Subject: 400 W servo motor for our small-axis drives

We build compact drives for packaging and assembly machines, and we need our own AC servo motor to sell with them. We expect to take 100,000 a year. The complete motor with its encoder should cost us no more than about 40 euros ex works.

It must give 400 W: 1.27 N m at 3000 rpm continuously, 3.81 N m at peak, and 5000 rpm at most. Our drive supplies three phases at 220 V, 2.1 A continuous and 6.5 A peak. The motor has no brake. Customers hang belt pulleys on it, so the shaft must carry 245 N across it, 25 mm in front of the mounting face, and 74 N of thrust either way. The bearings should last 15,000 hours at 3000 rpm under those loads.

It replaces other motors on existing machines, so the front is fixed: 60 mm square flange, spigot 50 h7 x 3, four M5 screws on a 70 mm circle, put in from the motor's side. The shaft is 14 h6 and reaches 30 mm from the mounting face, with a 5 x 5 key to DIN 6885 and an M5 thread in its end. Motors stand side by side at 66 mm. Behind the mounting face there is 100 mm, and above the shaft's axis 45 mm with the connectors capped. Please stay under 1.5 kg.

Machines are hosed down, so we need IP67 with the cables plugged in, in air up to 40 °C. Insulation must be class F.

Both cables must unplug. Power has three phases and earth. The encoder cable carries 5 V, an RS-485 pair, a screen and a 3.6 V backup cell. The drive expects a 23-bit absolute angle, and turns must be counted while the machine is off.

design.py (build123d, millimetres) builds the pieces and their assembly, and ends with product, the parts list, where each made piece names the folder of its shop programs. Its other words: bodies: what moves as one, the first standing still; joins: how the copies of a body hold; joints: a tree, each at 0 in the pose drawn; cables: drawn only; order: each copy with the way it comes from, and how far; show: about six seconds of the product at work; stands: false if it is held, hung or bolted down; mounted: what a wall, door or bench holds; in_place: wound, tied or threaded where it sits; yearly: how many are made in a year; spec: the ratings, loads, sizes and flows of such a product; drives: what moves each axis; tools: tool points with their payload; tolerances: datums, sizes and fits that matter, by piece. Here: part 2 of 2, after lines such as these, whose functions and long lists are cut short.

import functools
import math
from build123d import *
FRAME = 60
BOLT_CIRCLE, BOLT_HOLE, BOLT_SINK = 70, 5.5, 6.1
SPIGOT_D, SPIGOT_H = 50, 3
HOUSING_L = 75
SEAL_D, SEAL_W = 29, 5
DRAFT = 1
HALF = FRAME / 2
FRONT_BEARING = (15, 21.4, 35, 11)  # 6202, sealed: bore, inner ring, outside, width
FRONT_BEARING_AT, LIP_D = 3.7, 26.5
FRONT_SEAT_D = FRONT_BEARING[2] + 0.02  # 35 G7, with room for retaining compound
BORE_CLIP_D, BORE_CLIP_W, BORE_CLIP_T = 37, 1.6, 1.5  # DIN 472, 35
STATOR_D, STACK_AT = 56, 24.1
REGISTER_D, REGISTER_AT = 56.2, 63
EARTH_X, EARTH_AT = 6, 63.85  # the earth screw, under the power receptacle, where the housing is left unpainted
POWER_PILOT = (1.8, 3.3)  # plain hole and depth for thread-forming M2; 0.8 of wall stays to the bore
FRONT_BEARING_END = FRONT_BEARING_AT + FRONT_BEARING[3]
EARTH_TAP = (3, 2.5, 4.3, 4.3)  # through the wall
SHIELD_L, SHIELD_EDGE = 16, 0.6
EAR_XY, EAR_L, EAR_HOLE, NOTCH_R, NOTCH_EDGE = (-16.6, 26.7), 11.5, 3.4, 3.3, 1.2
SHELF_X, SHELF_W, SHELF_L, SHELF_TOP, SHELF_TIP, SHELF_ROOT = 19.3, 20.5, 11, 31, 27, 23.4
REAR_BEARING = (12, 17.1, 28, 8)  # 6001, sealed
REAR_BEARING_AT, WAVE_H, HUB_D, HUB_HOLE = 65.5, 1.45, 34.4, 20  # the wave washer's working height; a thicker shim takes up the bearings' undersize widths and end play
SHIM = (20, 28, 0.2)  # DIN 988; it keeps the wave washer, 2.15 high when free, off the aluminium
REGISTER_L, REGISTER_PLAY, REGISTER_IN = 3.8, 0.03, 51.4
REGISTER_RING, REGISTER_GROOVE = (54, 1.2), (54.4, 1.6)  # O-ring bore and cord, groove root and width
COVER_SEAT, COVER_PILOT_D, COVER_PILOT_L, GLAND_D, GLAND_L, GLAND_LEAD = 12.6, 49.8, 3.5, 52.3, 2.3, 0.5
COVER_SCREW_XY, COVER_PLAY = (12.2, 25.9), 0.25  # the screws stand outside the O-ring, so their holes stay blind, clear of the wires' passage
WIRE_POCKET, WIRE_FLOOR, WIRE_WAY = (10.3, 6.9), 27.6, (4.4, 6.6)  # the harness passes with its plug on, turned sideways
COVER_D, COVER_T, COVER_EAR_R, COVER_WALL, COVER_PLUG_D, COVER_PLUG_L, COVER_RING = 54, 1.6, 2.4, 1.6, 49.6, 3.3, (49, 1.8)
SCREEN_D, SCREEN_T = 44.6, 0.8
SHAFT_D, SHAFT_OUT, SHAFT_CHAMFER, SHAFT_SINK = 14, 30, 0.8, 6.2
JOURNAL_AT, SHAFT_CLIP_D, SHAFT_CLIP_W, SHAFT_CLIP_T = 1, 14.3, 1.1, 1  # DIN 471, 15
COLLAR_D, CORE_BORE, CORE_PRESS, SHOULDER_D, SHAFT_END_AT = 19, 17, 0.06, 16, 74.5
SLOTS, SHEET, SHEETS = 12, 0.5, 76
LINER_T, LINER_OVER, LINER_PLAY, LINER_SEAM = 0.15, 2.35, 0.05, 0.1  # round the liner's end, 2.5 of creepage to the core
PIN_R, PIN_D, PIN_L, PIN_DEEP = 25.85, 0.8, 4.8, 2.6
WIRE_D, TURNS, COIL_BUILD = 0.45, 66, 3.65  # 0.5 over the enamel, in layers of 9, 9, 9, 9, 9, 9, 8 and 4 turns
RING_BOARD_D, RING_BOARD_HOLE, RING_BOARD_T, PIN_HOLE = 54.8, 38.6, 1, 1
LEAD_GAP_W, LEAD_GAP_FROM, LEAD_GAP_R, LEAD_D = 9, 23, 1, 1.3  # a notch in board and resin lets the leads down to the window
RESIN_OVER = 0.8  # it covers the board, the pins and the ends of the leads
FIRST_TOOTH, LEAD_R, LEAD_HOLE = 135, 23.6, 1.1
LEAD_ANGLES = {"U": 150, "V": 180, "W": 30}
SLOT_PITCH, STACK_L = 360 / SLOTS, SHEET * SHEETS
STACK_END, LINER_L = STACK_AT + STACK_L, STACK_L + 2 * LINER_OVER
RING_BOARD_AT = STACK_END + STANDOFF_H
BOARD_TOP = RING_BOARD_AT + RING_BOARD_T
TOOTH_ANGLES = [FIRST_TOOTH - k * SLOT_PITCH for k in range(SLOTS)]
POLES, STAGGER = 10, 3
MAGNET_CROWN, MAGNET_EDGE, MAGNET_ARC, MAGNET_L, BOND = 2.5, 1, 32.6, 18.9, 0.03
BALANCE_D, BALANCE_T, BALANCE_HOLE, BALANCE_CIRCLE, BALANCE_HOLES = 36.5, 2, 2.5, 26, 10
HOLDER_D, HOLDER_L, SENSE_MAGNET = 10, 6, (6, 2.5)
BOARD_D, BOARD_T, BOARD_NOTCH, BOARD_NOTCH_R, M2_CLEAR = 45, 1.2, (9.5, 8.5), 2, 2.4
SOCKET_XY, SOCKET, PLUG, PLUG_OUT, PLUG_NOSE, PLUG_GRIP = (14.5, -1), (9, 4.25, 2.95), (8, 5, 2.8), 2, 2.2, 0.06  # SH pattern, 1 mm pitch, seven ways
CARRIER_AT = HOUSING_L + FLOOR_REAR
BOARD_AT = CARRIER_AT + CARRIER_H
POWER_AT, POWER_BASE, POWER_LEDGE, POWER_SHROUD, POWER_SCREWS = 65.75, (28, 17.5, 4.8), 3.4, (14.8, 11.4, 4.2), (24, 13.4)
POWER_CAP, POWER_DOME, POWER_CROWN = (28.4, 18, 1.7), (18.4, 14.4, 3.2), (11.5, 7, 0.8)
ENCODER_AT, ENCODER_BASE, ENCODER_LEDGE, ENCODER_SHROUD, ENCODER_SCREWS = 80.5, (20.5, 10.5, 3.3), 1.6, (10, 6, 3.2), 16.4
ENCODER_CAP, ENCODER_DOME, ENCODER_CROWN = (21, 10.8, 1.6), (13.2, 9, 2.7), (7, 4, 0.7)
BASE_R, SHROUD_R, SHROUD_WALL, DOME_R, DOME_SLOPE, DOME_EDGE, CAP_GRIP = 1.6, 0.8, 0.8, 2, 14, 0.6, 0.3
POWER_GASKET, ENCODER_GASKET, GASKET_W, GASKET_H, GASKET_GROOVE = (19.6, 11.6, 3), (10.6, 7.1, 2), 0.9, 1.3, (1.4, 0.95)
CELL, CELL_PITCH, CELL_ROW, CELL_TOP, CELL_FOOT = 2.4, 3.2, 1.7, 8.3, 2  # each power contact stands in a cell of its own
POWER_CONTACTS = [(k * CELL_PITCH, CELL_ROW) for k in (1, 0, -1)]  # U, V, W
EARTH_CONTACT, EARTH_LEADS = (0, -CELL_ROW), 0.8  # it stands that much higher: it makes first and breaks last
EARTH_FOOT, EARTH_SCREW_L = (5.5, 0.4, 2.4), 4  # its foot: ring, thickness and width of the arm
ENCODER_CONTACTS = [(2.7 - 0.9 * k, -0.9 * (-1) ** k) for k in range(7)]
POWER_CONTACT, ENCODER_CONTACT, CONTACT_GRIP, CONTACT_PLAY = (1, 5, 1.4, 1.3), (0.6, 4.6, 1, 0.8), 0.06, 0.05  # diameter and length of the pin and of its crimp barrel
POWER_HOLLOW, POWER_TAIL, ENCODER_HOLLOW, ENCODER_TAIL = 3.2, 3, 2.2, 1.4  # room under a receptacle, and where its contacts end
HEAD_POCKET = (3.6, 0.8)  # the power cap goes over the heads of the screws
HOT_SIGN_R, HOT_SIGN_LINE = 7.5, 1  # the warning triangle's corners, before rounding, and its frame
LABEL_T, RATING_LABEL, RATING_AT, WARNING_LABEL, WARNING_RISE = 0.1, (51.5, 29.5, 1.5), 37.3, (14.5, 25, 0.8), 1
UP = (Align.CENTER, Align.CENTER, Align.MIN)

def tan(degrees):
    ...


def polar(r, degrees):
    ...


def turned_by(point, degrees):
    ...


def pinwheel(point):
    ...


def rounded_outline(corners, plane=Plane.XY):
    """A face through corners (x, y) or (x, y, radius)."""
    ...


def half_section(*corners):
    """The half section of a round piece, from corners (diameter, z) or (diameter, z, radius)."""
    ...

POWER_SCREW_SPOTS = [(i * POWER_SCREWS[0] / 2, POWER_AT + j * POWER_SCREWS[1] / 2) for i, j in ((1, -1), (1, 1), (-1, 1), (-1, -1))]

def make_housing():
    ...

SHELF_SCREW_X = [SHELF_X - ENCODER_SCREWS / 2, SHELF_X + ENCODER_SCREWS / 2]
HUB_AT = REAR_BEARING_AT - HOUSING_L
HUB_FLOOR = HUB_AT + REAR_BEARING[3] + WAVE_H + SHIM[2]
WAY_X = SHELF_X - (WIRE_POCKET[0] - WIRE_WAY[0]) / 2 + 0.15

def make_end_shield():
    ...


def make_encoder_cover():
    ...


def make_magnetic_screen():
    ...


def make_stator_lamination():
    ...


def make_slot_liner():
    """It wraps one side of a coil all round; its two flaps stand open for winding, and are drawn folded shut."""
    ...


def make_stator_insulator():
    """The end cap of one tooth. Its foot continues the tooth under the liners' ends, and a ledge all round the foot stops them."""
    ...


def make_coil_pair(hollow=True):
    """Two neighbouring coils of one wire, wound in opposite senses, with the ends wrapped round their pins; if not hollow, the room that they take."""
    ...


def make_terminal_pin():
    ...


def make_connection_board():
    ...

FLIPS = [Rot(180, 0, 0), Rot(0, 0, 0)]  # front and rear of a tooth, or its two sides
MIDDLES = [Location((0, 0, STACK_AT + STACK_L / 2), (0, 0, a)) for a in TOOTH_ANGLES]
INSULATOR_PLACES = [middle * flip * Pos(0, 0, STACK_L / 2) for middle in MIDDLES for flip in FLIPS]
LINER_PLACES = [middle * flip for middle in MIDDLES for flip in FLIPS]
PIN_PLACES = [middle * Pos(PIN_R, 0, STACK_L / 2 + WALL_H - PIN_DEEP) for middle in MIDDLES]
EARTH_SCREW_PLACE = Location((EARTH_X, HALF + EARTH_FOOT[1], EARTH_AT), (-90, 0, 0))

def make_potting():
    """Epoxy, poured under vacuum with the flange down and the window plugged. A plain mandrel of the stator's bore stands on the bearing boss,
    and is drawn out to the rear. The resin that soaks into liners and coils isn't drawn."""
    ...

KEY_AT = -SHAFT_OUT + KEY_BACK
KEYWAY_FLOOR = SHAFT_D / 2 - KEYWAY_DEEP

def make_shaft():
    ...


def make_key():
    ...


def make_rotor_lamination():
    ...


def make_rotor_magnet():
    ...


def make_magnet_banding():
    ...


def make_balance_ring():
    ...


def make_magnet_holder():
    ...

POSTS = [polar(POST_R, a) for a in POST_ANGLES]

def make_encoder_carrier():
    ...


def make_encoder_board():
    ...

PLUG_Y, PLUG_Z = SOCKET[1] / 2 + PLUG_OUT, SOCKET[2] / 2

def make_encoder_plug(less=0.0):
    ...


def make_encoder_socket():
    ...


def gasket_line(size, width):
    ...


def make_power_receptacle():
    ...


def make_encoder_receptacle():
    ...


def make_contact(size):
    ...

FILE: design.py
def make_earth_contact():
    """A pin on a ring foot, which its own screw clamps to the housing."""
    ring, sheet, arm = EARTH_FOOT
    eye = (-EARTH_X, EARTH_AT - POWER_AT)
    with BuildPart() as contact:
        with BuildSketch():
            SlotCenterPoint(tuple((a + b) / 2 for a, b in zip(eye, EARTH_CONTACT)), EARTH_CONTACT, arm)
            with Locations(eye):
                Circle(ring / 2)
                Circle(EARTH_TAP[0] / 2 + 0.1, mode=Mode.SUBTRACT)
        extrude(amount=sheet)
        with Locations(EARTH_CONTACT):
            add(make_contact((POWER_CONTACT[0], POWER_TAIL + POWER_CONTACT[1] + EARTH_LEADS, POWER_CONTACT[2], CELL_FOOT)))
    return contact.part


def make_gasket(size):
    with BuildPart() as gasket:
        extrude(gasket_line(size, GASKET_W), amount=GASKET_H)
        fillet(gasket.edges().filter_by(Plane.XY), GASKET_W / 3)
    return gasket.part


def make_power_gasket():
    return make_gasket(POWER_GASKET)


def make_encoder_gasket():
    return make_gasket(ENCODER_GASKET)


def cap(plate, dome, crown, shroud):
    lean = dome[2] * tan(DOME_SLOPE)
    with BuildPart() as body:
        with BuildSketch():
            RectangleRounded(*plate[:2], BASE_R)
        extrude(amount=plate[2], taper=DRAFT)
        fillet(body.edges().group_by(Axis.Z)[-1], 0.3)
        with BuildSketch(Plane.XY.offset(plate[2])):
            RectangleRounded(*dome[:2], DOME_R)
        extrude(amount=dome[2], taper=DOME_SLOPE)
        with BuildSketch(Plane.XY.offset(plate[2] + dome[2])):
            RectangleRounded(dome[0] - 2 * lean, dome[1] - 2 * lean, DOME_R - lean)
        with BuildSketch(Plane.XY.offset(plate[2] + dome[2] + crown[2])):
            RectangleRounded(*crown[:2], 1)
        loft(ruled=True)
        fillet(body.edges().filter_by_position(Axis.Z, plate[2] + dome[2] - 0.01, plate[2] + dome[2] + 0.01).filter_by(Plane.XY), DOME_EDGE)
        with BuildSketch():  # the hollow grips the shroud
            RectangleRounded(shroud[0] - CAP_GRIP, shroud[1] - CAP_GRIP, SHROUD_R)
        extrude(amount=shroud[2] + 0.1, taper=DRAFT, mode=Mode.SUBTRACT)
    return body.part


def make_power_cap():
    with BuildPart() as lid:
        add(cap(POWER_CAP, POWER_DOME, POWER_CROWN, POWER_SHROUD))
        with BuildSketch():
            with GridLocations(*POWER_SCREWS, 2, 2):
                Circle(HEAD_POCKET[0] / 2)
        extrude(amount=HEAD_POCKET[1], taper=DRAFT, mode=Mode.SUBTRACT)
    return lid.part


def make_encoder_cap():
    return cap(ENCODER_CAP, ENCODER_DOME, ENCODER_CROWN, ENCODER_SHROUD)


def label(size):
    with BuildPart() as film:
        with BuildSketch():
            RectangleRounded(*size)
        extrude(amount=LABEL_T)
    return film.part


def make_rating_label():
    return label(RATING_LABEL)


def hot_surface_sign():
    """The triangle of ISO 7010 W017, with three waves of heat over a hot plate."""
    triangle = lambda r, radius: rounded_outline([(*polar(r, a), radius) for a in (90, 210, 330)])
    wave = [(0.25 * math.sin(math.radians(a)), a / 130 - 1.1) for a in range(0, 361, 20)]
    with BuildSketch() as sign:
        add(triangle(HOT_SIGN_R, 1))
        add(triangle(HOT_SIGN_R - 2 * HOT_SIGN_LINE, 0.3), mode=Mode.SUBTRACT)
        for x in (-1.4, 0, 1.4):
            add(rounded_outline([(x + 0.25 + u, v) for u, v in wave] + [(x - 0.25 + u, v) for u, v in wave[::-1]]))
        with Locations((0, -1.9)):
            Rectangle(5, 0.5)
    return sign.sketch


def make_warning_label():
    """Yellow film; its black print is drawn sunk."""
    with BuildPart() as film:
        add(label(WARNING_LABEL))
        extrude(Pos(0, -HOT_SIGN_R / 4, LABEL_T / 2) * hot_surface_sign(), amount=LABEL_T, dir=(0, 0, 1), mode=Mode.SUBTRACT)
    return film.part


# ---------------------------------------------------------------- standard parts

SEMS_WASHER, SEMS_HEAD = {2: (3.9, 0.4), 3: (5.5, 0.7)}, {2: (3.5, 1.3), 3: (5.5, 2)}  # JIS B 1188: diameter and height for M2 and M3
PLAIN_WASHER, POWER_SCREW_L = (4, 0.4), 7  # under the spring washers of the power receptacle's screws
WAVE_D, WAVE_HOLE, WAVE_T = 27.6, 21, 0.4


def make_bearing_ring(bearing, outer):
    bore, split, outside, width = bearing
    sizes = (split, outside) if outer else (bore, split)
    with BuildPart() as ring:
        revolve(half_section((sizes[0], 0), (sizes[1], 0), (sizes[1], width), (sizes[0], width)), Axis.Z)
        chamfer(ring.edges().filter_by(GeomType.CIRCLE), 0.3)
        with Locations((0, 0, width / 2)):
            Torus(split / 2 - 0.5, 1, mode=Mode.SUBTRACT if outer else Mode.ADD)
    return ring.part


def make_shaft_seal():
    """Its open side faces away from the machine; six ribs stiffen the outer wall."""
    with BuildPart() as seal:
        revolve(half_section((SEAL_D - 0.6, 0), (SEAL_D, 0.4), (SEAL_D, SEAL_W - 0.5), (SEAL_D - 0.8, SEAL_W), (16.6, SEAL_W), (16, 3), (SHAFT_D, 1.6), (SHAFT_D, 1.2), (15, 0.4),
                             (18.2, 0.4), (18.8, 0.9), (18.8, 3.7, 0.5), (25, 3.7, 0.5), (25.6, 0)), Axis.Z)
        rib = extrude(rounded_outline([(13, 0.8), (13, 4), (10, 4), (10, 3.2)], Plane.XZ), amount=0.5, both=True, mode=Mode.PRIVATE)
        with PolarLocations(0, 6, 10):
            add(rib)
    return seal.part


def make_bore_circlip():
    lug, back, hole, gap, outer = 5.4, 3.4, 2.5, 6.8, BORE_CLIP_D / 2
    reach, across = outer - lug + hole, gap / 2 + hole
    turn = math.asin(across / reach)
    with BuildPart() as ring:
        with BuildSketch() as flat:
            Circle(outer + back)
            with Locations((0, -0.2 * back)):
                Circle(outer - 0.8 * back, mode=Mode.SUBTRACT)
            with Locations(Location((0, 0, 0), (0, 0, math.degrees(turn)))):
                with Locations((-gap / 4, -outer)):
                    Rectangle(2 * hole + gap / 2, 2 * lug)
            mirror(about=Plane.YZ)
            Circle(outer, mode=Mode.INTERSECT)
            Rectangle(gap, 2 * outer, align=(Align.CENTER, Align.MAX), mode=Mode.SUBTRACT)
            fillet(flat.vertices(), 0.2 * back)
            with Locations(*[(side * across, -reach * math.cos(turn)) for side in (-1, 1)]):
                Circle(hole / 2, mode=Mode.SUBTRACT)
        extrude(amount=BORE_CLIP_T)
    return ring.part


def make_shaft_circlip():
    lug, back, hole, wide, gap, inner = 3.6, 2.2, 1.7, 3.4, 3.3, SHAFT_CLIP_D / 2
    across = gap / 2 + wide / 2
    down = math.sqrt((inner + lug - hole) ** 2 - across**2)
    with BuildPart() as ring:
        with BuildSketch() as flat:
            with Locations((0, 0.2 * back)):
                Circle(inner + 0.8 * back)
            with Locations((-across, -0.6 * inner), (across, -0.6 * inner)):
                Rectangle(wide, inner + lug, align=(Align.CENTER, Align.MAX))
            Circle(inner + lug, mode=Mode.INTERSECT)
            Circle(inner, mode=Mode.SUBTRACT)
            Rectangle(gap, inner + 2 * lug, align=(Align.CENTER, Align.MAX), mode=Mode.SUBTRACT)
            fillet(flat.vertices(), 0.15 * back)
            with Locations((-across, -down), (across, -down)):
                Circle(hole / 2, mode=Mode.SUBTRACT)
        extrude(amount=SHAFT_CLIP_T)
    return ring.part


def wave_line(radius):
    wave = (WAVE_H - WAVE_T) / 2
    return Edge.make_spline([(*polar(radius, a), wave + wave * math.cos(math.radians(3 * a))) for a in range(0, 360, 10)], periodic=True)


def make_wave_washer():
    with BuildPart() as washer:
        extrude(Face.make_surface_from_curves(wave_line(WAVE_HOLE / 2), wave_line(WAVE_D / 2)), amount=WAVE_T, dir=(0, 0, 1))
    return washer.part


def make_shim():
    with BuildPart() as shim:
        Cylinder(SHIM[1] / 2, SHIM[2], align=UP)
        Cylinder(SHIM[0] / 2, SHIM[2], align=UP, mode=Mode.SUBTRACT)
    return shim.part


def make_o_ring(bore, cord):
    with BuildPart() as ring:
        Torus((bore + cord) / 2, cord / 2)
    return ring.part


def make_encoder_magnet():
    with BuildPart() as magnet:
        Cylinder(SENSE_MAGNET[0] / 2, SENSE_MAGNET[1], align=UP)
        chamfer(magnet.edges().filter_by(GeomType.CIRCLE), 0.15)
    return magnet.part


def make_cap_screw(length):
    """ISO 4762, M3."""
    with BuildPart() as screw:
        revolve(half_section((0, -length), (2.3, -length), (3, 0.35 - length), (3, 0), (5.5, 0), (5.5, 2.7), (5, 3), (0, 3)), Axis.Z)
        with BuildSketch(Plane.XY.offset(3)):
            RegularPolygon(1.25, 6, major_radius=False)
        extrude(amount=-1.6, mode=Mode.SUBTRACT)
    return screw.part


def make_pan_screw(d, length, plain=None):
    """A cross-recessed pan head screw; its captive washers count into its length."""
    washer, head = SEMS_WASHER[d], SEMS_HEAD[d]
    under = washer[1] + (plain[1] if plain else 0)
    lower = [(plain[0], 0), plain, (head[0] - 0.6, plain[1]), (washer[0] - 0.2, plain[1] + 0.1), (washer[0] - 0.2, under)] if plain else [(washer[0], 0), washer]
    seat = [*lower, (head[0] - 0.6, under), (head[0], under + 0.15)]
    with BuildPart() as screw:
        revolve(half_section((0, under - length), (0.76 * d, under - length), (d, under + 0.12 * d - length), (d, 0), *seat, (head[0], under + head[1], 0.6 * head[1]), (0, under + head[1])), Axis.Z)
        with BuildSketch(Plane.XY.offset(under + head[1])):
            Rectangle(d, d / 4)
            Rectangle(d / 4, d)
        extrude(amount=-0.6 * head[1], mode=Mode.SUBTRACT)
    return screw.part


# ---------------------------------------------------------------- assembly

MOTOR = Plane((0, 0, HALF), (-1, 0, 0), (0, 1, 0)).location  # the shaft points to -y
POWER = Location((0, POWER_AT, FRAME))
ENCODER = Location((-SHELF_X, ENCODER_AT, HALF + SHELF_TOP))
ROWS = [(STACK_AT + BOND, STAGGER / 2), (STACK_END - BOND - MAGNET_L, -STAGGER / 2)]  # start and turn of each row of magnets, bonded to the balance ring at its outer end


def at(z, turn=0, xy=(0, 0)):
    return MOTOR * Location((*xy, z), (0, 0, turn))


def spot(x, y, z):
    """A point given as seen from the rear, in the product's frame."""
    return [-x, z, y + HALF]


if __name__ == "__main__":
    stator_sheet, rotor_sheet, magnet, balance_ring = make_stator_lamination(), make_rotor_lamination(), make_rotor_magnet(), make_balance_ring()
    power_contact, encoder_contact, shield_screw = make_contact(POWER_CONTACT), make_contact(ENCODER_CONTACT), make_cap_screw(20)
    short_screw, long_screw, power_screw = make_pan_screw(2, 6), make_pan_screw(2, 10), make_pan_screw(2, POWER_SCREW_L, PLAIN_WASHER)
    assembly = Compound(children=[
        at(0) * make_housing(),  # Housing-1
        at(HOUSING_L) * make_end_shield(),  # End shield-1
        *[at(HOUSING_L + EAR_L, 0, xy) * shield_screw for xy in pinwheel(EAR_XY)],  # Shield screw
        at(HOUSING_L - REGISTER_L / 2) * make_o_ring(*REGISTER_RING),  # Shield O-ring-1
        at(-SPIGOT_H) * make_shaft_seal(),  # Shaft seal-1
        at(FRONT_BEARING_AT) * make_bearing_ring(FRONT_BEARING, outer=True),  # Front bearing outer ring-1
        at(FRONT_BEARING_AT) * make_bearing_ring(FRONT_BEARING, outer=False),  # Front bearing inner ring-1
        at(FRONT_BEARING_END) * make_bore_circlip(),  # Bore circlip-1
        at(FRONT_BEARING_AT - SHAFT_CLIP_T) * make_shaft_circlip(),  # Shaft circlip-1
        at(REAR_BEARING_AT) * make_bearing_ring(REAR_BEARING, outer=True),  # Rear bearing outer ring-1
        at(REAR_BEARING_AT) * make_bearing_ring(REAR_BEARING, outer=False),  # Rear bearing inner ring-1
        at(REAR_BEARING_AT + REAR_BEARING[3]) * make_wave_washer(),  # Wave washer-1
        at(HOUSING_L + HUB_FLOOR - SHIM[2]) * make_shim(),  # Shim-1
        *[at(STACK_AT + k * SHEET, angle) * stator_sheet for angle in TOOTH_ANGLES for k in range(SHEETS)],  # Stator lamination
        *[MOTOR * place * make_stator_insulator() for place in INSULATOR_PLACES],  # Stator insulator
        *[MOTOR * place * make_slot_liner() for place in LINER_PLACES],  # Slot liner
        *[MOTOR * place * make_coil_pair() for place in MIDDLES[::2]],  # Stator coil pair
        *[MOTOR * place * make_terminal_pin() for place in PIN_PLACES],  # Terminal pin
        at(RING_BOARD_AT) * make_connection_board(),  # Connection board-1
        at(0) * make_potting(),  # Stator potting-1
        at(0) * make_shaft(),  # Shaft-1
        Location((0, KEY_AT, HALF + KEYWAY_FLOOR), (0, 0, 90)) * make_key(),  # Key-1
        *[at(STACK_AT + STACK_L / 2, turn) * flip * Pos(0, 0, k * SHEET) * rotor_sheet for (_, turn), flip in zip(ROWS, FLIPS) for k in range(SHEETS // 2)],  # Rotor lamination
        *[at(start, turn + k * 360 / POLES) * magnet for start, turn in ROWS for k in range(POLES)],  # Rotor magnet
        at(STACK_AT) * make_magnet_banding(),  # Rotor banding-1
        *[at(z) * balance_ring for z in (STACK_AT - BALANCE_T, STACK_END)],  # Balance ring
        at(SHAFT_END_AT) * make_magnet_holder(),  # Magnet holder-1
        at(SHAFT_END_AT + HOLDER_L - SENSE_MAGNET[1]) * make_encoder_magnet(),  # Encoder magnet-1
        at(CARRIER_AT) * make_encoder_carrier(),  # Encoder carrier-1
        at(BOARD_AT) * make_encoder_board(),  # Encoder board-1
        at(BOARD_AT + BOARD_T, 0, SOCKET_XY) * make_encoder_socket(),  # Encoder socket-1
        at(BOARD_AT + BOARD_T, 0, SOCKET_XY) * make_encoder_plug(),  # Encoder plug-1
        *[at(BOARD_AT + BOARD_T, 0, xy) * long_screw for xy in POSTS],  # Encoder screw
        at(HOUSING_L + COVER_SEAT - GLAND_L / 2) * make_o_ring(*COVER_RING),  # Cover O-ring-1
        at(HOUSING_L + COVER_SEAT) * make_encoder_cover(),  # Encoder cover-1
        at(HOUSING_L + SHIELD_L - COVER_WALL - SCREEN_T) * make_magnetic_screen(),  # Magnetic screen-1
        *[at(HOUSING_L + COVER_SEAT + COVER_T, 0, xy) * short_screw for xy in pinwheel(COVER_SCREW_XY)],  # Cover screw
        POWER * make_earth_contact(),  # Earth contact-1
        MOTOR * EARTH_SCREW_PLACE * make_pan_screw(3, EARTH_SCREW_L),  # Earth screw-1
        POWER * make_power_receptacle(),  # Power receptacle-1
        *[POWER * Pos(x, y, POWER_TAIL) * power_contact for x, y in POWER_CONTACTS],  # Power contact
        POWER * Pos(0, 0, (GASKET_GROOVE[1] - GASKET_H) / 2) * make_power_gasket(),  # Power gasket-1
        *[Pos(-x, z, FRAME + POWER_LEDGE) * power_screw for x, z in POWER_SCREW_SPOTS],  # Power receptacle screw
        POWER * Pos(0, 0, POWER_BASE[2]) * make_power_cap(),  # Power cap-1
        ENCODER * make_encoder_receptacle(),  # Encoder receptacle-1
        *[ENCODER * Pos(x, y, ENCODER_TAIL) * encoder_contact for x, y in ENCODER_CONTACTS],  # Encoder contact
        ENCODER * Pos(0, 0, (GASKET_GROOVE[1] - GASKET_H) / 2) * make_encoder_gasket(),  # Encoder gasket-1
        *[Pos(-x, ENCODER_AT, HALF + SHELF_TOP + ENCODER_LEDGE) * short_screw for x in SHELF_SCREW_X],  # Receptacle screw
        ENCODER * Pos(0, 0, ENCODER_BASE[2]) * make_encoder_cap(),  # Encoder cap-1
        Plane((HALF, RATING_AT, HALF), (0, 1, 0), (1, 0, 0)).location * make_rating_label(),  # Rating label-1
        Pos(HALF, HOUSING_L, HALF + WARNING_RISE) * Rot(0, 0, DRAFT) * Plane((0, SHIELD_L / 2 - 0.2, 0), (0, 1, 0), (1, 0, 0)).location * make_warning_label(),  # Warning label-1
    ])


# ---------------------------------------------------------------- wiring


def copies(name, count, first=1):
    return [f"{name}-{k}" for k in range(first, first + count)]


def wire(d, finish, points):
    """Points are (x, y, z, direction), as seen from the rear."""
    return {"d": d, "finish": finish, "through": [["stator", spot(x, y, z), [-u, w, v]] for x, y, z, (u, v, w) in points]}


def round_hub(r, angle, z, widening=0.0, rearward=0.0):
    """A point of a lead that runs anticlockwise round the bearing hub."""
    return (*polar(r, angle), z, (*turned_by((widening, 1), angle), rearward))


def power_lead(contact, finish, run, angle):
    """From a contact through the window and the gap in the resin, round the hub, and down into the board at that angle; the lead on the +x side mirrors the others."""
    x, z, lying = -abs(contact[0]), POWER_AT + contact[1], BOARD_TOP + RESIN_OVER + LEAD_D / 2
    points = [(x, HALF + POWER_TAIL, z, (0, -1, 0)), (x, RING_BOARD_D / 2, RING_BOARD_AT + 0.9, (0, -1, 0.3)), (x, LEAD_GAP_FROM + 2, BOARD_TOP + 0.5, (0, -1, 0.5)),
              (x, LEAD_GAP_FROM - 0.2, lying, (0, -1, 0.1)), *run, round_hub(LEAD_R - 0.6, angle - 10, BOARD_TOP + 4, 0.25), (*polar(LEAD_R, angle), BOARD_TOP, (0, 0, -1))]
    return wire(LEAD_D, finish, points if contact[0] >= 0 else [(-x, y, z, (-u, v, w)) for x, y, z, (u, v, w) in points])


def encoder_wire(k, finish):
    """From a contact down the shield's passage and through the board's notch to the plug."""
    x, y = ENCODER_CONTACTS[k]
    top = Vector(SHELF_X - x, SHELF_TOP + ENCODER_TAIL, ENCODER_AT + y)
    way = Vector(WAY_X + 0.4 * (k - 3), WIRE_FLOOR - 0.2, ENCODER_AT + y)
    end = Vector(SOCKET_XY[0] + k - 3, SOCKET_XY[1] + PLUG_Y, BOARD_AT + BOARD_T + PLUG_Z)
    low, high, down = Vector(way.X, 16.5, way.Z), Vector(end.X, end.Y + 2.4, end.Z), (0, -1, 0)

    def swerve(a, b):
        chord = (b - a).normalized()
        return (*((a + b) / 2), tuple(chord * (-2 * chord.Y) - Vector(down)))

    return wire(0.6, finish, [(*top, down), swerve(top, way), (*way, down), (*low, down), swerve(low, high), (*high, down), (*end, down)])


OUTER_RUN = [(-7.3, 19.4, BOARD_TOP + 2.6, (-1, -0.1, 0.3))]
INNER_RUN = [(-2.8, 19.5, BOARD_TOP + 1.5, (-1, -0.3, 0)), round_hub(19.5, 125, BOARD_TOP + 1.6), round_hub(20, 150, BOARD_TOP + 3, 0.35, 0.15)]
ENCODER_COLOURS = ["#777777", "#8a5a2b", "#e07b1a", "#f2f2f2", "#2255cc", "#111111", "#c0281e"]  # screen, cell -, cell +, data -, data +, 0 V, 5 V

# ---------------------------------------------------------------- product

REAR, FRONT, ABOVE = [0, 1, 0], [0, -1, 0], [0, 0, 1]
STATOR_PACKS = [copies("Stator lamination", SHEETS, first=k * SHEETS + 1) for k in range(SLOTS)]
ROTOR_PACKS = [copies("Rotor lamination", SHEETS // 2, first=k * SHEETS // 2 + 1) for k in range(2)]  # each is counted from the rotor's middle
ROTOR_SHEETS, INSULATORS = ROTOR_PACKS[0] + ROTOR_PACKS[1], copies("Stator insulator", 2 * SLOTS)
LINERS, COILS, PINS, MAGNETS = copies("Slot liner", 2 * SLOTS), copies("Stator coil pair", SLOTS // 2), copies("Terminal pin", SLOTS), copies("Rotor magnet", 2 * POLES)
FRONT_RINGS, REAR_RINGS = ["Front bearing outer ring-1", "Front bearing inner ring-1"], ["Rear bearing outer ring-1", "Rear bearing inner ring-1"]
SEMS = "pan head screw M{}x{}, cross recess, with captive spring washer, JIS B 1188"


def made(folder, material, finish, **more):
    return {"folder": folder, "material": material, "finish": finish, **more}


def bought(name, material, finish, grams, **more):
    return {"bought": name, "material": material, "finish": finish, "grams": grams, **more}


def sems(d, length, grams):
    thread = {"male": True, "d": d, "pitch": {2: 0.4, 3: 0.5}[d], "from": [0, 0, 0], "to": [0, 0, SEMS_WASHER[d][1] - length]}
    return bought(SEMS.format(d, length), "steel", "nickel", grams, threads=[thread])


def outward(angle):
    x, y = polar(1, angle)
    return [-x, 0, y]


def put(names, way, travel):
    return {"put": [names] if isinstance(names, str) else names, "from": way, "travel": travel}


def pack(name, sheets, way):
    """The die presses each sheet onto the one before, so that a pack leaves it whole."""
    return {"group": name, "steps": [{"put": sheets[:1]}, *[put(sheet, way, 1) for sheet in sheets[1:]]]}


def segment(k):
    """The pack of tooth k gets its liners, its insulators and its pin."""
    return {"group": f"segment {k + 1}", "steps": [
        {"put": [f"@pack {k + 1}"]}, put(LINERS[2 * k], outward(TOOTH_ANGLES[k] - 90), 8), put(LINERS[2 * k + 1], outward(TOOTH_ANGLES[k] + 90), 8),
        put(INSULATORS[2 * k], FRONT, 5), put(INSULATORS[2 * k + 1], REAR, 5), put(PINS[k], REAR, 5)]}


def wound_pair(k):
    """The winder holds two segments back to back and lays one wire round both in the open; then the liners are folded shut and the pair is swung together."""
    return {"group": f"pair {k + 1}", "steps": [{"put": [f"@segment {2 * k + 1}"]}, put(f"@segment {2 * k + 2}", outward(TOOTH_ANGLES[2 * k + 1] - 75), 5), {"put": [COILS[k]], "in_place": "wound"}]}


product = {
    "name": "AC servo motor, 400 W, 60 mm flange",
    "yearly": 100000,
    "pieces": {
        "Housing": made("housing", "aluminium A380", "#d2d6db paint"),
        "End shield": made("end_shield", "aluminium A380", "black paint"),
        "Encoder cover": made("encoder_cover", "PBT-GF30 V0", "black plastic"),
        "Magnetic screen": made("magnetic_screen", "steel DC01", "zinc steel"),
        "Stator lamination": made("stator_lamination", "electrical steel M400-50A", "steel"),
        "Stator insulator": made("stator_insulator", "PPS-GF40", "#e6dfc8 plastic"),  # class F like wire, liner and resin; PPS is V0 by nature
        "Connection board": made("connection_board", "FR4", "green"),
        "Shaft": made("shaft", "steel C45", "bright steel"),
        "Rotor lamination": made("rotor_lamination", "electrical steel M400-50A", "steel"),
        "Balance ring": made("balance_ring", "brass C260", "brass"),
        "Magnet holder": made("magnet_holder", "brass C360", "brass"),
        "Encoder carrier": made("encoder_carrier", "PBT-GF30 V0", "black plastic"),
        "Encoder board": made("encoder_board", "FR4", "green"),
        "Power gasket": made("power_gasket", "rubber FKM", "black rubber"),
        "Encoder gasket": made("encoder_gasket", "rubber FKM", "black rubber"),
        "Power cap": made("power_cap", "TPE", "black plastic"),
        "Encoder cap": made("encoder_cap", "TPE", "black plastic"),
        "Rating label": made("rating_label", "PET", "#e4e9f2 plastic"),
        "Warning label": made("warning_label", "PET", "#f7c600 plastic"),
        "Stator coil pair": bought(f"enamelled copper winding wire {WIRE_D} mm, grade 2, class F, 2 x {TURNS} turns", "copper", "copper", 20),
        "Slot liner": bought(f"slot insulation, aramid and polyester laminate {LINER_T} mm, class F, creased from the roll", "PET", "white plastic", 0.13),
        "Terminal pin": bought(f"terminal pin {PIN_D} x {PIN_L} with knurled shank, tinned bronze", "phosphor bronze", "tinned", 0.022),
        "Stator potting": bought("two-part epoxy potting resin, class F", "epoxy resin", "clear", 30),
        "Rotor magnet": bought("arc magnet, sintered neodymium N42SH, nickel plated", "neodymium", "nickel", 2.7),
        "Rotor banding": bought("aramid banding cord, resin impregnated", "aramid", "#d8b93a plastic", 0.6),
        "Encoder magnet": bought("disc magnet 6 x 2.5, neodymium N35SH, magnetised across its diameter", "neodymium", "nickel", 0.53),
        "Key": bought("parallel key DIN 6885 AB 5 x 5 x 22, one round end, with M3 jacking hole", "steel C45", "steel", 4),
        "Front bearing outer ring": {"bought": "BEARING 6202"},
        "Front bearing inner ring": {"bought": "BEARING 6202"},
        "Rear bearing outer ring": {"bought": "BEARING 6001"},
        "Rear bearing inner ring": {"bought": "BEARING 6001"},
        "Bore circlip": bought("bore circlip DIN 472 35 x 1.5, groove 37 x 1.6", "spring steel", "blackened spring steel", 3.3, flexible=True),
        "Shaft circlip": bought("shaft circlip DIN 471 15 x 1, groove 14.3 x 1.1", "spring steel", "blackened spring steel", 0.7, flexible=True),
        "Wave washer": bought("wave spring washer for bearing 6001, 27.6 x 21 x 0.4, three waves, 100 N at 1.4", "spring steel", "bright steel", 0.8, flexible=True),
        "Shim": bought("shim ring 20 x 28 x 0.2, steel, DIN 988, or another thickness in steps of 0.1 to suit the gap", "steel", "bright steel", 0.47),
        "Shaft seal": bought("rotary shaft seal 14 x 29 x 5, FKM", "rubber FKM", "black rubber", 5),
        "Shield O-ring": {"bought": "ORING 54x1.2", "material": "rubber FKM"},
        "Cover O-ring": {"bought": "ORING 49x1.8", "material": "rubber FKM"},
        "Shield screw": {"bought": "ISO4762 M3x20", "finish": "blackened steel"},
        "Earth screw": sems(3, EARTH_SCREW_L, 0.6),
        "Earth contact": bought("earth contact of the power receptacle, 1 mm pin on an M3 ring foot, gold plated, 7.5 A", "brass", "gold", 0.16),
        "Power receptacle screw": bought(f"thread-forming pan head screw M2x{POWER_SCREW_L}, DIN 7500 C, cross recess, with captive spring and plain washers", "steel", "nickel", 0.3,
                                         threads=[{"male": True, "d": 2, "pitch": -0.4, "from": [0, 0, 0], "to": [0, 0, SEMS_WASHER[2][1] + PLAIN_WASHER[1] - POWER_SCREW_L]}]),
        "Receptacle screw": sems(2, 6, 0.24),
        "Cover screw": sems(2, 6, 0.24),
        "Encoder screw": sems(2, 10, 0.32),
        "Power receptacle": bought("servo power receptacle, 4 poles, 250 V 7.5 A, IP67", "PBT-GF30 V0", "black plastic", 2.8),
        "Power contact": bought("crimp pin contact 1 mm, gold plated, 7.5 A", "brass", "gold", 0.05),
        "Encoder receptacle": bought("servo encoder receptacle, 7 poles, 1 A, IP67", "PBT-GF30 V0", "black plastic", 1),
        "Encoder contact": bought("crimp pin contact 0.6 mm, gold plated, 1 A", "brass", "gold", 0.014),
        "Encoder socket": bought("board socket, SH pattern, 1 mm pitch, 7 poles, 1 A, high-temperature grade for 125 C", "PPS-GF40", "#efe8d5 plastic", 0.15),
        "Encoder plug": bought("keyed crimp plug, SH pattern, 1 mm pitch, 7 poles, 1 A, high-temperature grade for 125 C", "PPS-GF40", "white plastic", 0.1),
    },
    "bodies": {
        "stator": ["Housing-1"],
        "rotor": ["Shaft-1", "Key-1", *ROTOR_SHEETS, *MAGNETS, "Rotor banding-1", "Balance ring-1", "Balance ring-2", "Magnet holder-1", "Encoder magnet-1",
                  FRONT_RINGS[1], REAR_RINGS[1], "Shaft circlip-1"],
    },
    "joins": [
        *[[a, b, "press"] for sheets in STATOR_PACKS + ROTOR_PACKS for a, b in zip(sheets, sheets[1:])],  # stud in pit
        [STATOR_PACKS[0][SHEETS // 2], "Housing-1", "press"],
        *[[COILS[k // 4], insulator, "tie"] for k, insulator in enumerate(INSULATORS)],
        *[[pin, INSULATORS[2 * k + 1], "press"] for k, pin in enumerate(PINS)],  # the knurl that bites into the insulator isn't drawn
        *[[pin, COILS[k // 2], "solder"] for k, pin in enumerate(PINS)],
        *[[pin, "Connection board-1", "solder"] for pin in PINS],
        *[["Stator potting-1", other, "glue"] for other in ["Housing-1", "Earth screw-1", "Connection board-1", *INSULATORS, *LINERS, *COILS, *PINS, *[sheets[0] for sheets in STATOR_PACKS]]],
        *[[name, "Shaft-1", "press"] for name in [*ROTOR_SHEETS, "Balance ring-1", "Balance ring-2"]],  # on a straight knurl
        *[[name, "Shaft-1", "press"] for name in [FRONT_RINGS[1], REAR_RINGS[1]]],  # the k5 journals are drawn at their nominal size
        [FRONT_RINGS[0], "Housing-1", "glue"],  # retaining compound; the ring is held against its shoulder while it cures, and the circlip backs it up
        ["Key-1", "Shaft-1", "press"],  # only the keyway's two flanks grip it
        *[[name, f"Balance ring-{k // POLES + 1}", "glue"] for k, name in enumerate(MAGNETS)],  # the bond to the core, spread over the rims of all its sheets, isn't listed
        ["Balance ring-1", ROTOR_PACKS[0][-1], "glue"],
        ["Balance ring-2", ROTOR_PACKS[1][-1], "glue"],
        *[["Rotor banding-1", name, "tie"] for name in MAGNETS],
        ["Magnet holder-1", "Shaft-1", "glue"],  # retaining compound, which leaves the bearing's journal its size
        ["Encoder magnet-1", "Magnet holder-1", "glue"],
        ["Shaft seal-1", "Housing-1", "press"],  # its oversize rim and undersize lip are drawn as fitted
        ["Encoder socket-1", "Encoder board-1", "solder"],
        ["Encoder plug-1", "Encoder socket-1", "press"],  # a friction lock
        ["Magnetic screen-1", "Encoder cover-1", "glue"],  # elastic adhesive
        *[[name, "Power receptacle-1", "press"] for name in copies("Power contact", 3)],  # their barbs aren't drawn
        *[[name, "Encoder receptacle-1", "glue"] for name in copies("Encoder contact", 7)],  # sealed in with resin
        ["Power cap-1", "Power receptacle-1", "press"],
        ["Encoder cap-1", "Encoder receptacle-1", "press"],
        ["Rating label-1", "Housing-1", "glue"],
        ["Warning label-1", "End shield-1", "glue"],
    ],
    "joints": [{"name": "shaft", "type": "hinge", "on": "stator", "moves": "rotor", "at": spot(0, 0, FRONT_BEARING_AT + FRONT_BEARING[3] / 2), "axis": FRONT}],
    "drives": [{"joint": "shaft", "by": [COILS[0], MAGNETS[3]], "rated": 1.27, "peak": 3.81, "speed": 30000, "brake": False}],
    "tools": [{"on": "Shaft-1", "at": spot(0, 0, -25), "payload_kg": 25}],

    # The servo drive stands in a cabinet; its cables plug into the two receptacles. Breaker, overload trip and stop circuit are in that cabinet.
    # Earth: the receptacle's leading contact, whose foot has a screw of its own in the bare housing; the shield's bare register and four screws carry it on.
    # Encoder rail: the drive's 5 V, 0.1 A; encoder contacts 7 and 6, plug, encoder board. Data: RS-485 on contacts 5 and 4, screen on 1.
    # Backup rail: the cable's 3.6 V cell, 20 uA, on contacts 3 and 2; it keeps the controller and two bipolar field latches in quadrature counting turns, behind a diode and a resistor.
    "cables": [  # their slack for fitting isn't drawn
        power_lead(POWER_CONTACTS[0], "#c0281e plastic", OUTER_RUN, LEAD_ANGLES["U"]),
        power_lead(POWER_CONTACTS[1], "#f2f2f2 plastic", INNER_RUN, LEAD_ANGLES["V"]),
        power_lead(POWER_CONTACTS[2], "#111111 plastic", OUTER_RUN, 180 - LEAD_ANGLES["W"]),
        *[encoder_wire(k, f"{colour} plastic") for k, colour in enumerate(ENCODER_COLOURS)],
    ],
    "order": [
        *[pack(f"pack {k + 1}", sheets, REAR) for k, sheets in enumerate(STATOR_PACKS)],
        *[segment(k) for k in range(SLOTS)],
        *[wound_pair(k) for k in range(SLOTS // 2)],
        {"group": "stator", "steps": [  # the pairs are slid together round a mandrel, which carries them into the housing
            {"put": ["@pair 1"]},
            *[put(f"@pair {k + 1}", REAR, 55) for k in range(1, SLOTS // 2)],
            put("Connection board-1", REAR, 10),  # with its three leads, soldered through and inspected on the bench
        ]},
        pack("front pack", ROTOR_PACKS[0], FRONT),
        pack("rear pack", ROTOR_PACKS[1], REAR),
        {"group": "rotor", "steps": [
            {"put": ["Shaft-1"]},
            put("Balance ring-1", REAR, 60),
            put("@front pack", REAR, 55),
            put("@rear pack", REAR, 55),
            *[put(name, outward(ROWS[k // POLES][1] + k * 360 / POLES), 10) for k, name in enumerate(MAGNETS)],
            put("Balance ring-2", REAR, 20),
            {"put": ["Rotor banding-1"], "in_place": "wound"},
            put(REAR_RINGS, REAR, 15),
            put("Magnet holder-1", REAR, 10),
            put("Encoder magnet-1", REAR, 10),
        ]},
        {"group": "encoder", "steps": [{"put": ["Encoder board-1"]}, put("Encoder socket-1", REAR, 10)]},
        {"group": "cover", "steps": [{"put": ["Encoder cover-1"]}, put("Magnetic screen-1", FRONT, 10), put("Cover O-ring-1", FRONT, 10)]},
        {"group": "signal", "steps": [{"put": ["Encoder receptacle-1"]}, put(copies("Encoder contact", 7), [0, 0, -1], 10), put("Encoder gasket-1", [0, 0, -1], 5)]},
        {"put": ["Housing-1"]},
        put("@stator", REAR, 65),
        put("Earth contact-1", ABOVE, 10),
        put("Earth screw-1", ABOVE, 15),
        {"put": ["Stator potting-1"], "in_place": "poured"},  # the leads stand upright, and their joints are potted in
        # The leads' crimped contacts go out through the window and click into the receptacle; their slack is drawn back in from the open rear as it is lowered
        {"group": "power", "steps": [{"put": ["Power receptacle-1"]}, put(copies("Power contact", 3), [0, 0, -1], 10), put("Power gasket-1", [0, 0, -1], 5)]},
        put("@power", ABOVE, 15),
        put(copies("Power receptacle screw", 4), ABOVE, 15),
        put(FRONT_RINGS, REAR, 80),
        put("Bore circlip-1", REAR, 70),
        put("@rotor", REAR, 110),
        put("Shaft circlip-1", FRONT, 40),
        {"group": "shield", "steps": [
            {"put": ["End shield-1"]},
            put("Shield O-ring-1", FRONT, 15),
            put("Shim-1", FRONT, 15),  # chosen to the gap behind the rear bearing, gauged with the rotor pressed forward
            put("Wave washer-1", FRONT, 15),
        ]},
        put("@shield", REAR, 25),  # the wave washer's 87 N or more outweigh the rated thrust of 74 N
        put(copies("Shield screw", 4), REAR, 30),  # with thread lock
        put("Shaft seal-1", FRONT, 40),
        put("Key-1", ABOVE, 10),
        put("@signal", ABOVE, 15),  # the harness is made and tested beforehand; its plug goes down the passage first
        put(copies("Receptacle screw", 2), ABOVE, 15),
        put("Encoder carrier-1", REAR, 25),
        put("@encoder", REAR, 20),
        put(copies("Encoder screw", 3), REAR, 25),
        {"put": ["Encoder plug-1"], "path": [[0, 0, 4], [0, 15, 0]]},
        put("@cover", REAR, 15),
        put(copies("Cover screw", 4), REAR, 15),
        put(["Power cap-1", "Encoder cap-1"], ABOVE, 12),
        put(["Rating label-1", "Warning label-1"], [1, 0, 0], 10),
    ],
    "show": [{"move": {"shaft": 90}, "seconds": 0.8}, {"move": {"shaft": -180}, "seconds": 1.2}, {"move": {"shaft": 1080}, "seconds": 3, "steady": True}, {"move": {"shaft": 720}, "seconds": 1.2}],
    "tolerances": {
        "Housing": {"general": "ISO 2768-mK", "datums": [[HALF - 4, HALF - 12, 0], [SPIGOT_D / 2, 0, -SPIGOT_H / 2]], "features": [
            {"at": [SPIGOT_D / 2, 0, -SPIGOT_H / 2], "size": "h7"},
            {"at": [SEAL_D / 2, 0, SEAL_W / 2 - SPIGOT_H], "size": "H8", "position": 0.05, "ra": 1.6},  # DIN 3760
            {"at": [FRONT_SEAT_D / 2, 0, FRONT_BEARING_END - 3], "size": [-0.011, 0.014], "position": 0.02, "ra": 0.8},
            {"at": [FRONT_SEAT_D / 2 - 2, 0, FRONT_BEARING_AT], "place": 0.04},
            {"at": [BORE_CLIP_D / 2 - 0.5, 0, FRONT_BEARING_END + BORE_CLIP_W], "place": 0.04},
            {"at": [HALF - 1, 0, HOUSING_L], "place": 0.04},
            *[{"at": [x, HALF - 1, z], "d": POWER_PILOT[0], "position": 0.15} for x, z in POWER_SCREW_SPOTS],
            {"at": [STATOR_D / 2, 0, STACK_AT + STACK_L / 2], "size": [-0.02, 0], "position": 0.03},
            {"at": [REGISTER_D / 2, 0, HOUSING_L - 3], "size": "H7", "position": 0.03}]},
        "End shield": {"general": "ISO 2768-mK", "datums": [[HALF - 1, 0, 0], [(REGISTER_D - REGISTER_PLAY) / 2, 0, -0.8]], "features": [
            {"at": [(REGISTER_D - REGISTER_PLAY) / 2, 0, -0.8], "size": "h7"},
            {"at": [REGISTER_GROOVE[0] / 2, 0, -REGISTER_L / 2], "size": "h9", "ra": 1.6},
            {"at": [REAR_BEARING[2] / 2, 0, HUB_AT + 4], "size": "H7", "position": 0.02, "ra": 0.8},
            {"at": [REAR_BEARING[2] / 2 - 2, 0, HUB_FLOOR], "place": 0.04},
            {"at": [-GLAND_D / 2, 0, COVER_SEAT - GLAND_L + 1], "size": "H9", "ra": 1.6},
            {"at": [-COVER_PILOT_D / 2, 0, COVER_SEAT - COVER_PILOT_L + 0.5], "size": "H9"}]},
        "Encoder cover": {"general": "ISO 2768-mK", "datums": [[-COVER_D / 2 + 0.5, 0, 0], [COVER_PLUG_D / 2, 0, -1]], "features": [{"at": [COVER_PLUG_D / 2, 0, -1], "size": [-0.12, 0.12]}]},
        "Shaft": {"general": "ISO 2768-mK", "datums": [[COLLAR_D / 2 - 1, 0, FRONT_BEARING_END], [FRONT_BEARING[0] / 2, 0, FRONT_BEARING_END - 5]], "features": [
            {"at": [SHAFT_D / 2, 0, -SHAFT_OUT / 2], "size": "h6", "position": 0.02, "ra": 0.4},
            {"at": [SHAFT_CLIP_D / 2 + 0.15, 0, FRONT_BEARING_AT - SHAFT_CLIP_W], "place": 0.05},
            {"at": [SHOULDER_D / 2 - 1, 0, REAR_BEARING_AT], "place": 0.04},
            {"at": [FRONT_BEARING[0] / 2, 0, FRONT_BEARING_END - 5], "size": [0, 0.009], "ra": 0.4},
            {"at": [REAR_BEARING[0] / 2, 0, REAR_BEARING_AT + 5], "size": [0, 0.009], "position": 0.01, "ra": 0.4}]},
    },
    "stands": False,
    "mounted": ["Housing-1"],
    "spec": {
        "size": [FRAME, SHAFT_OUT + HOUSING_L + SHIELD_L, None], "grams": 1300, "volts": 220, "watts": 400, "ip": 67, "rpm": 5000,
        "mates": [["Housing-1", f"PCD {BOLT_CIRCLE}"], ["Shaft-1", "M5"]],
        "loads": [{"on": "Shaft-1", "newtons": 245, "way": [0, 0, -1], "at": spot(0, 0, -25)}, {"on": "Shaft-1", "newtons": 74, "way": REAR, "at": spot(0, 0, -SHAFT_OUT)},
                  {"joint": "shaft", "newton_metres": 3.81}],
    },
}
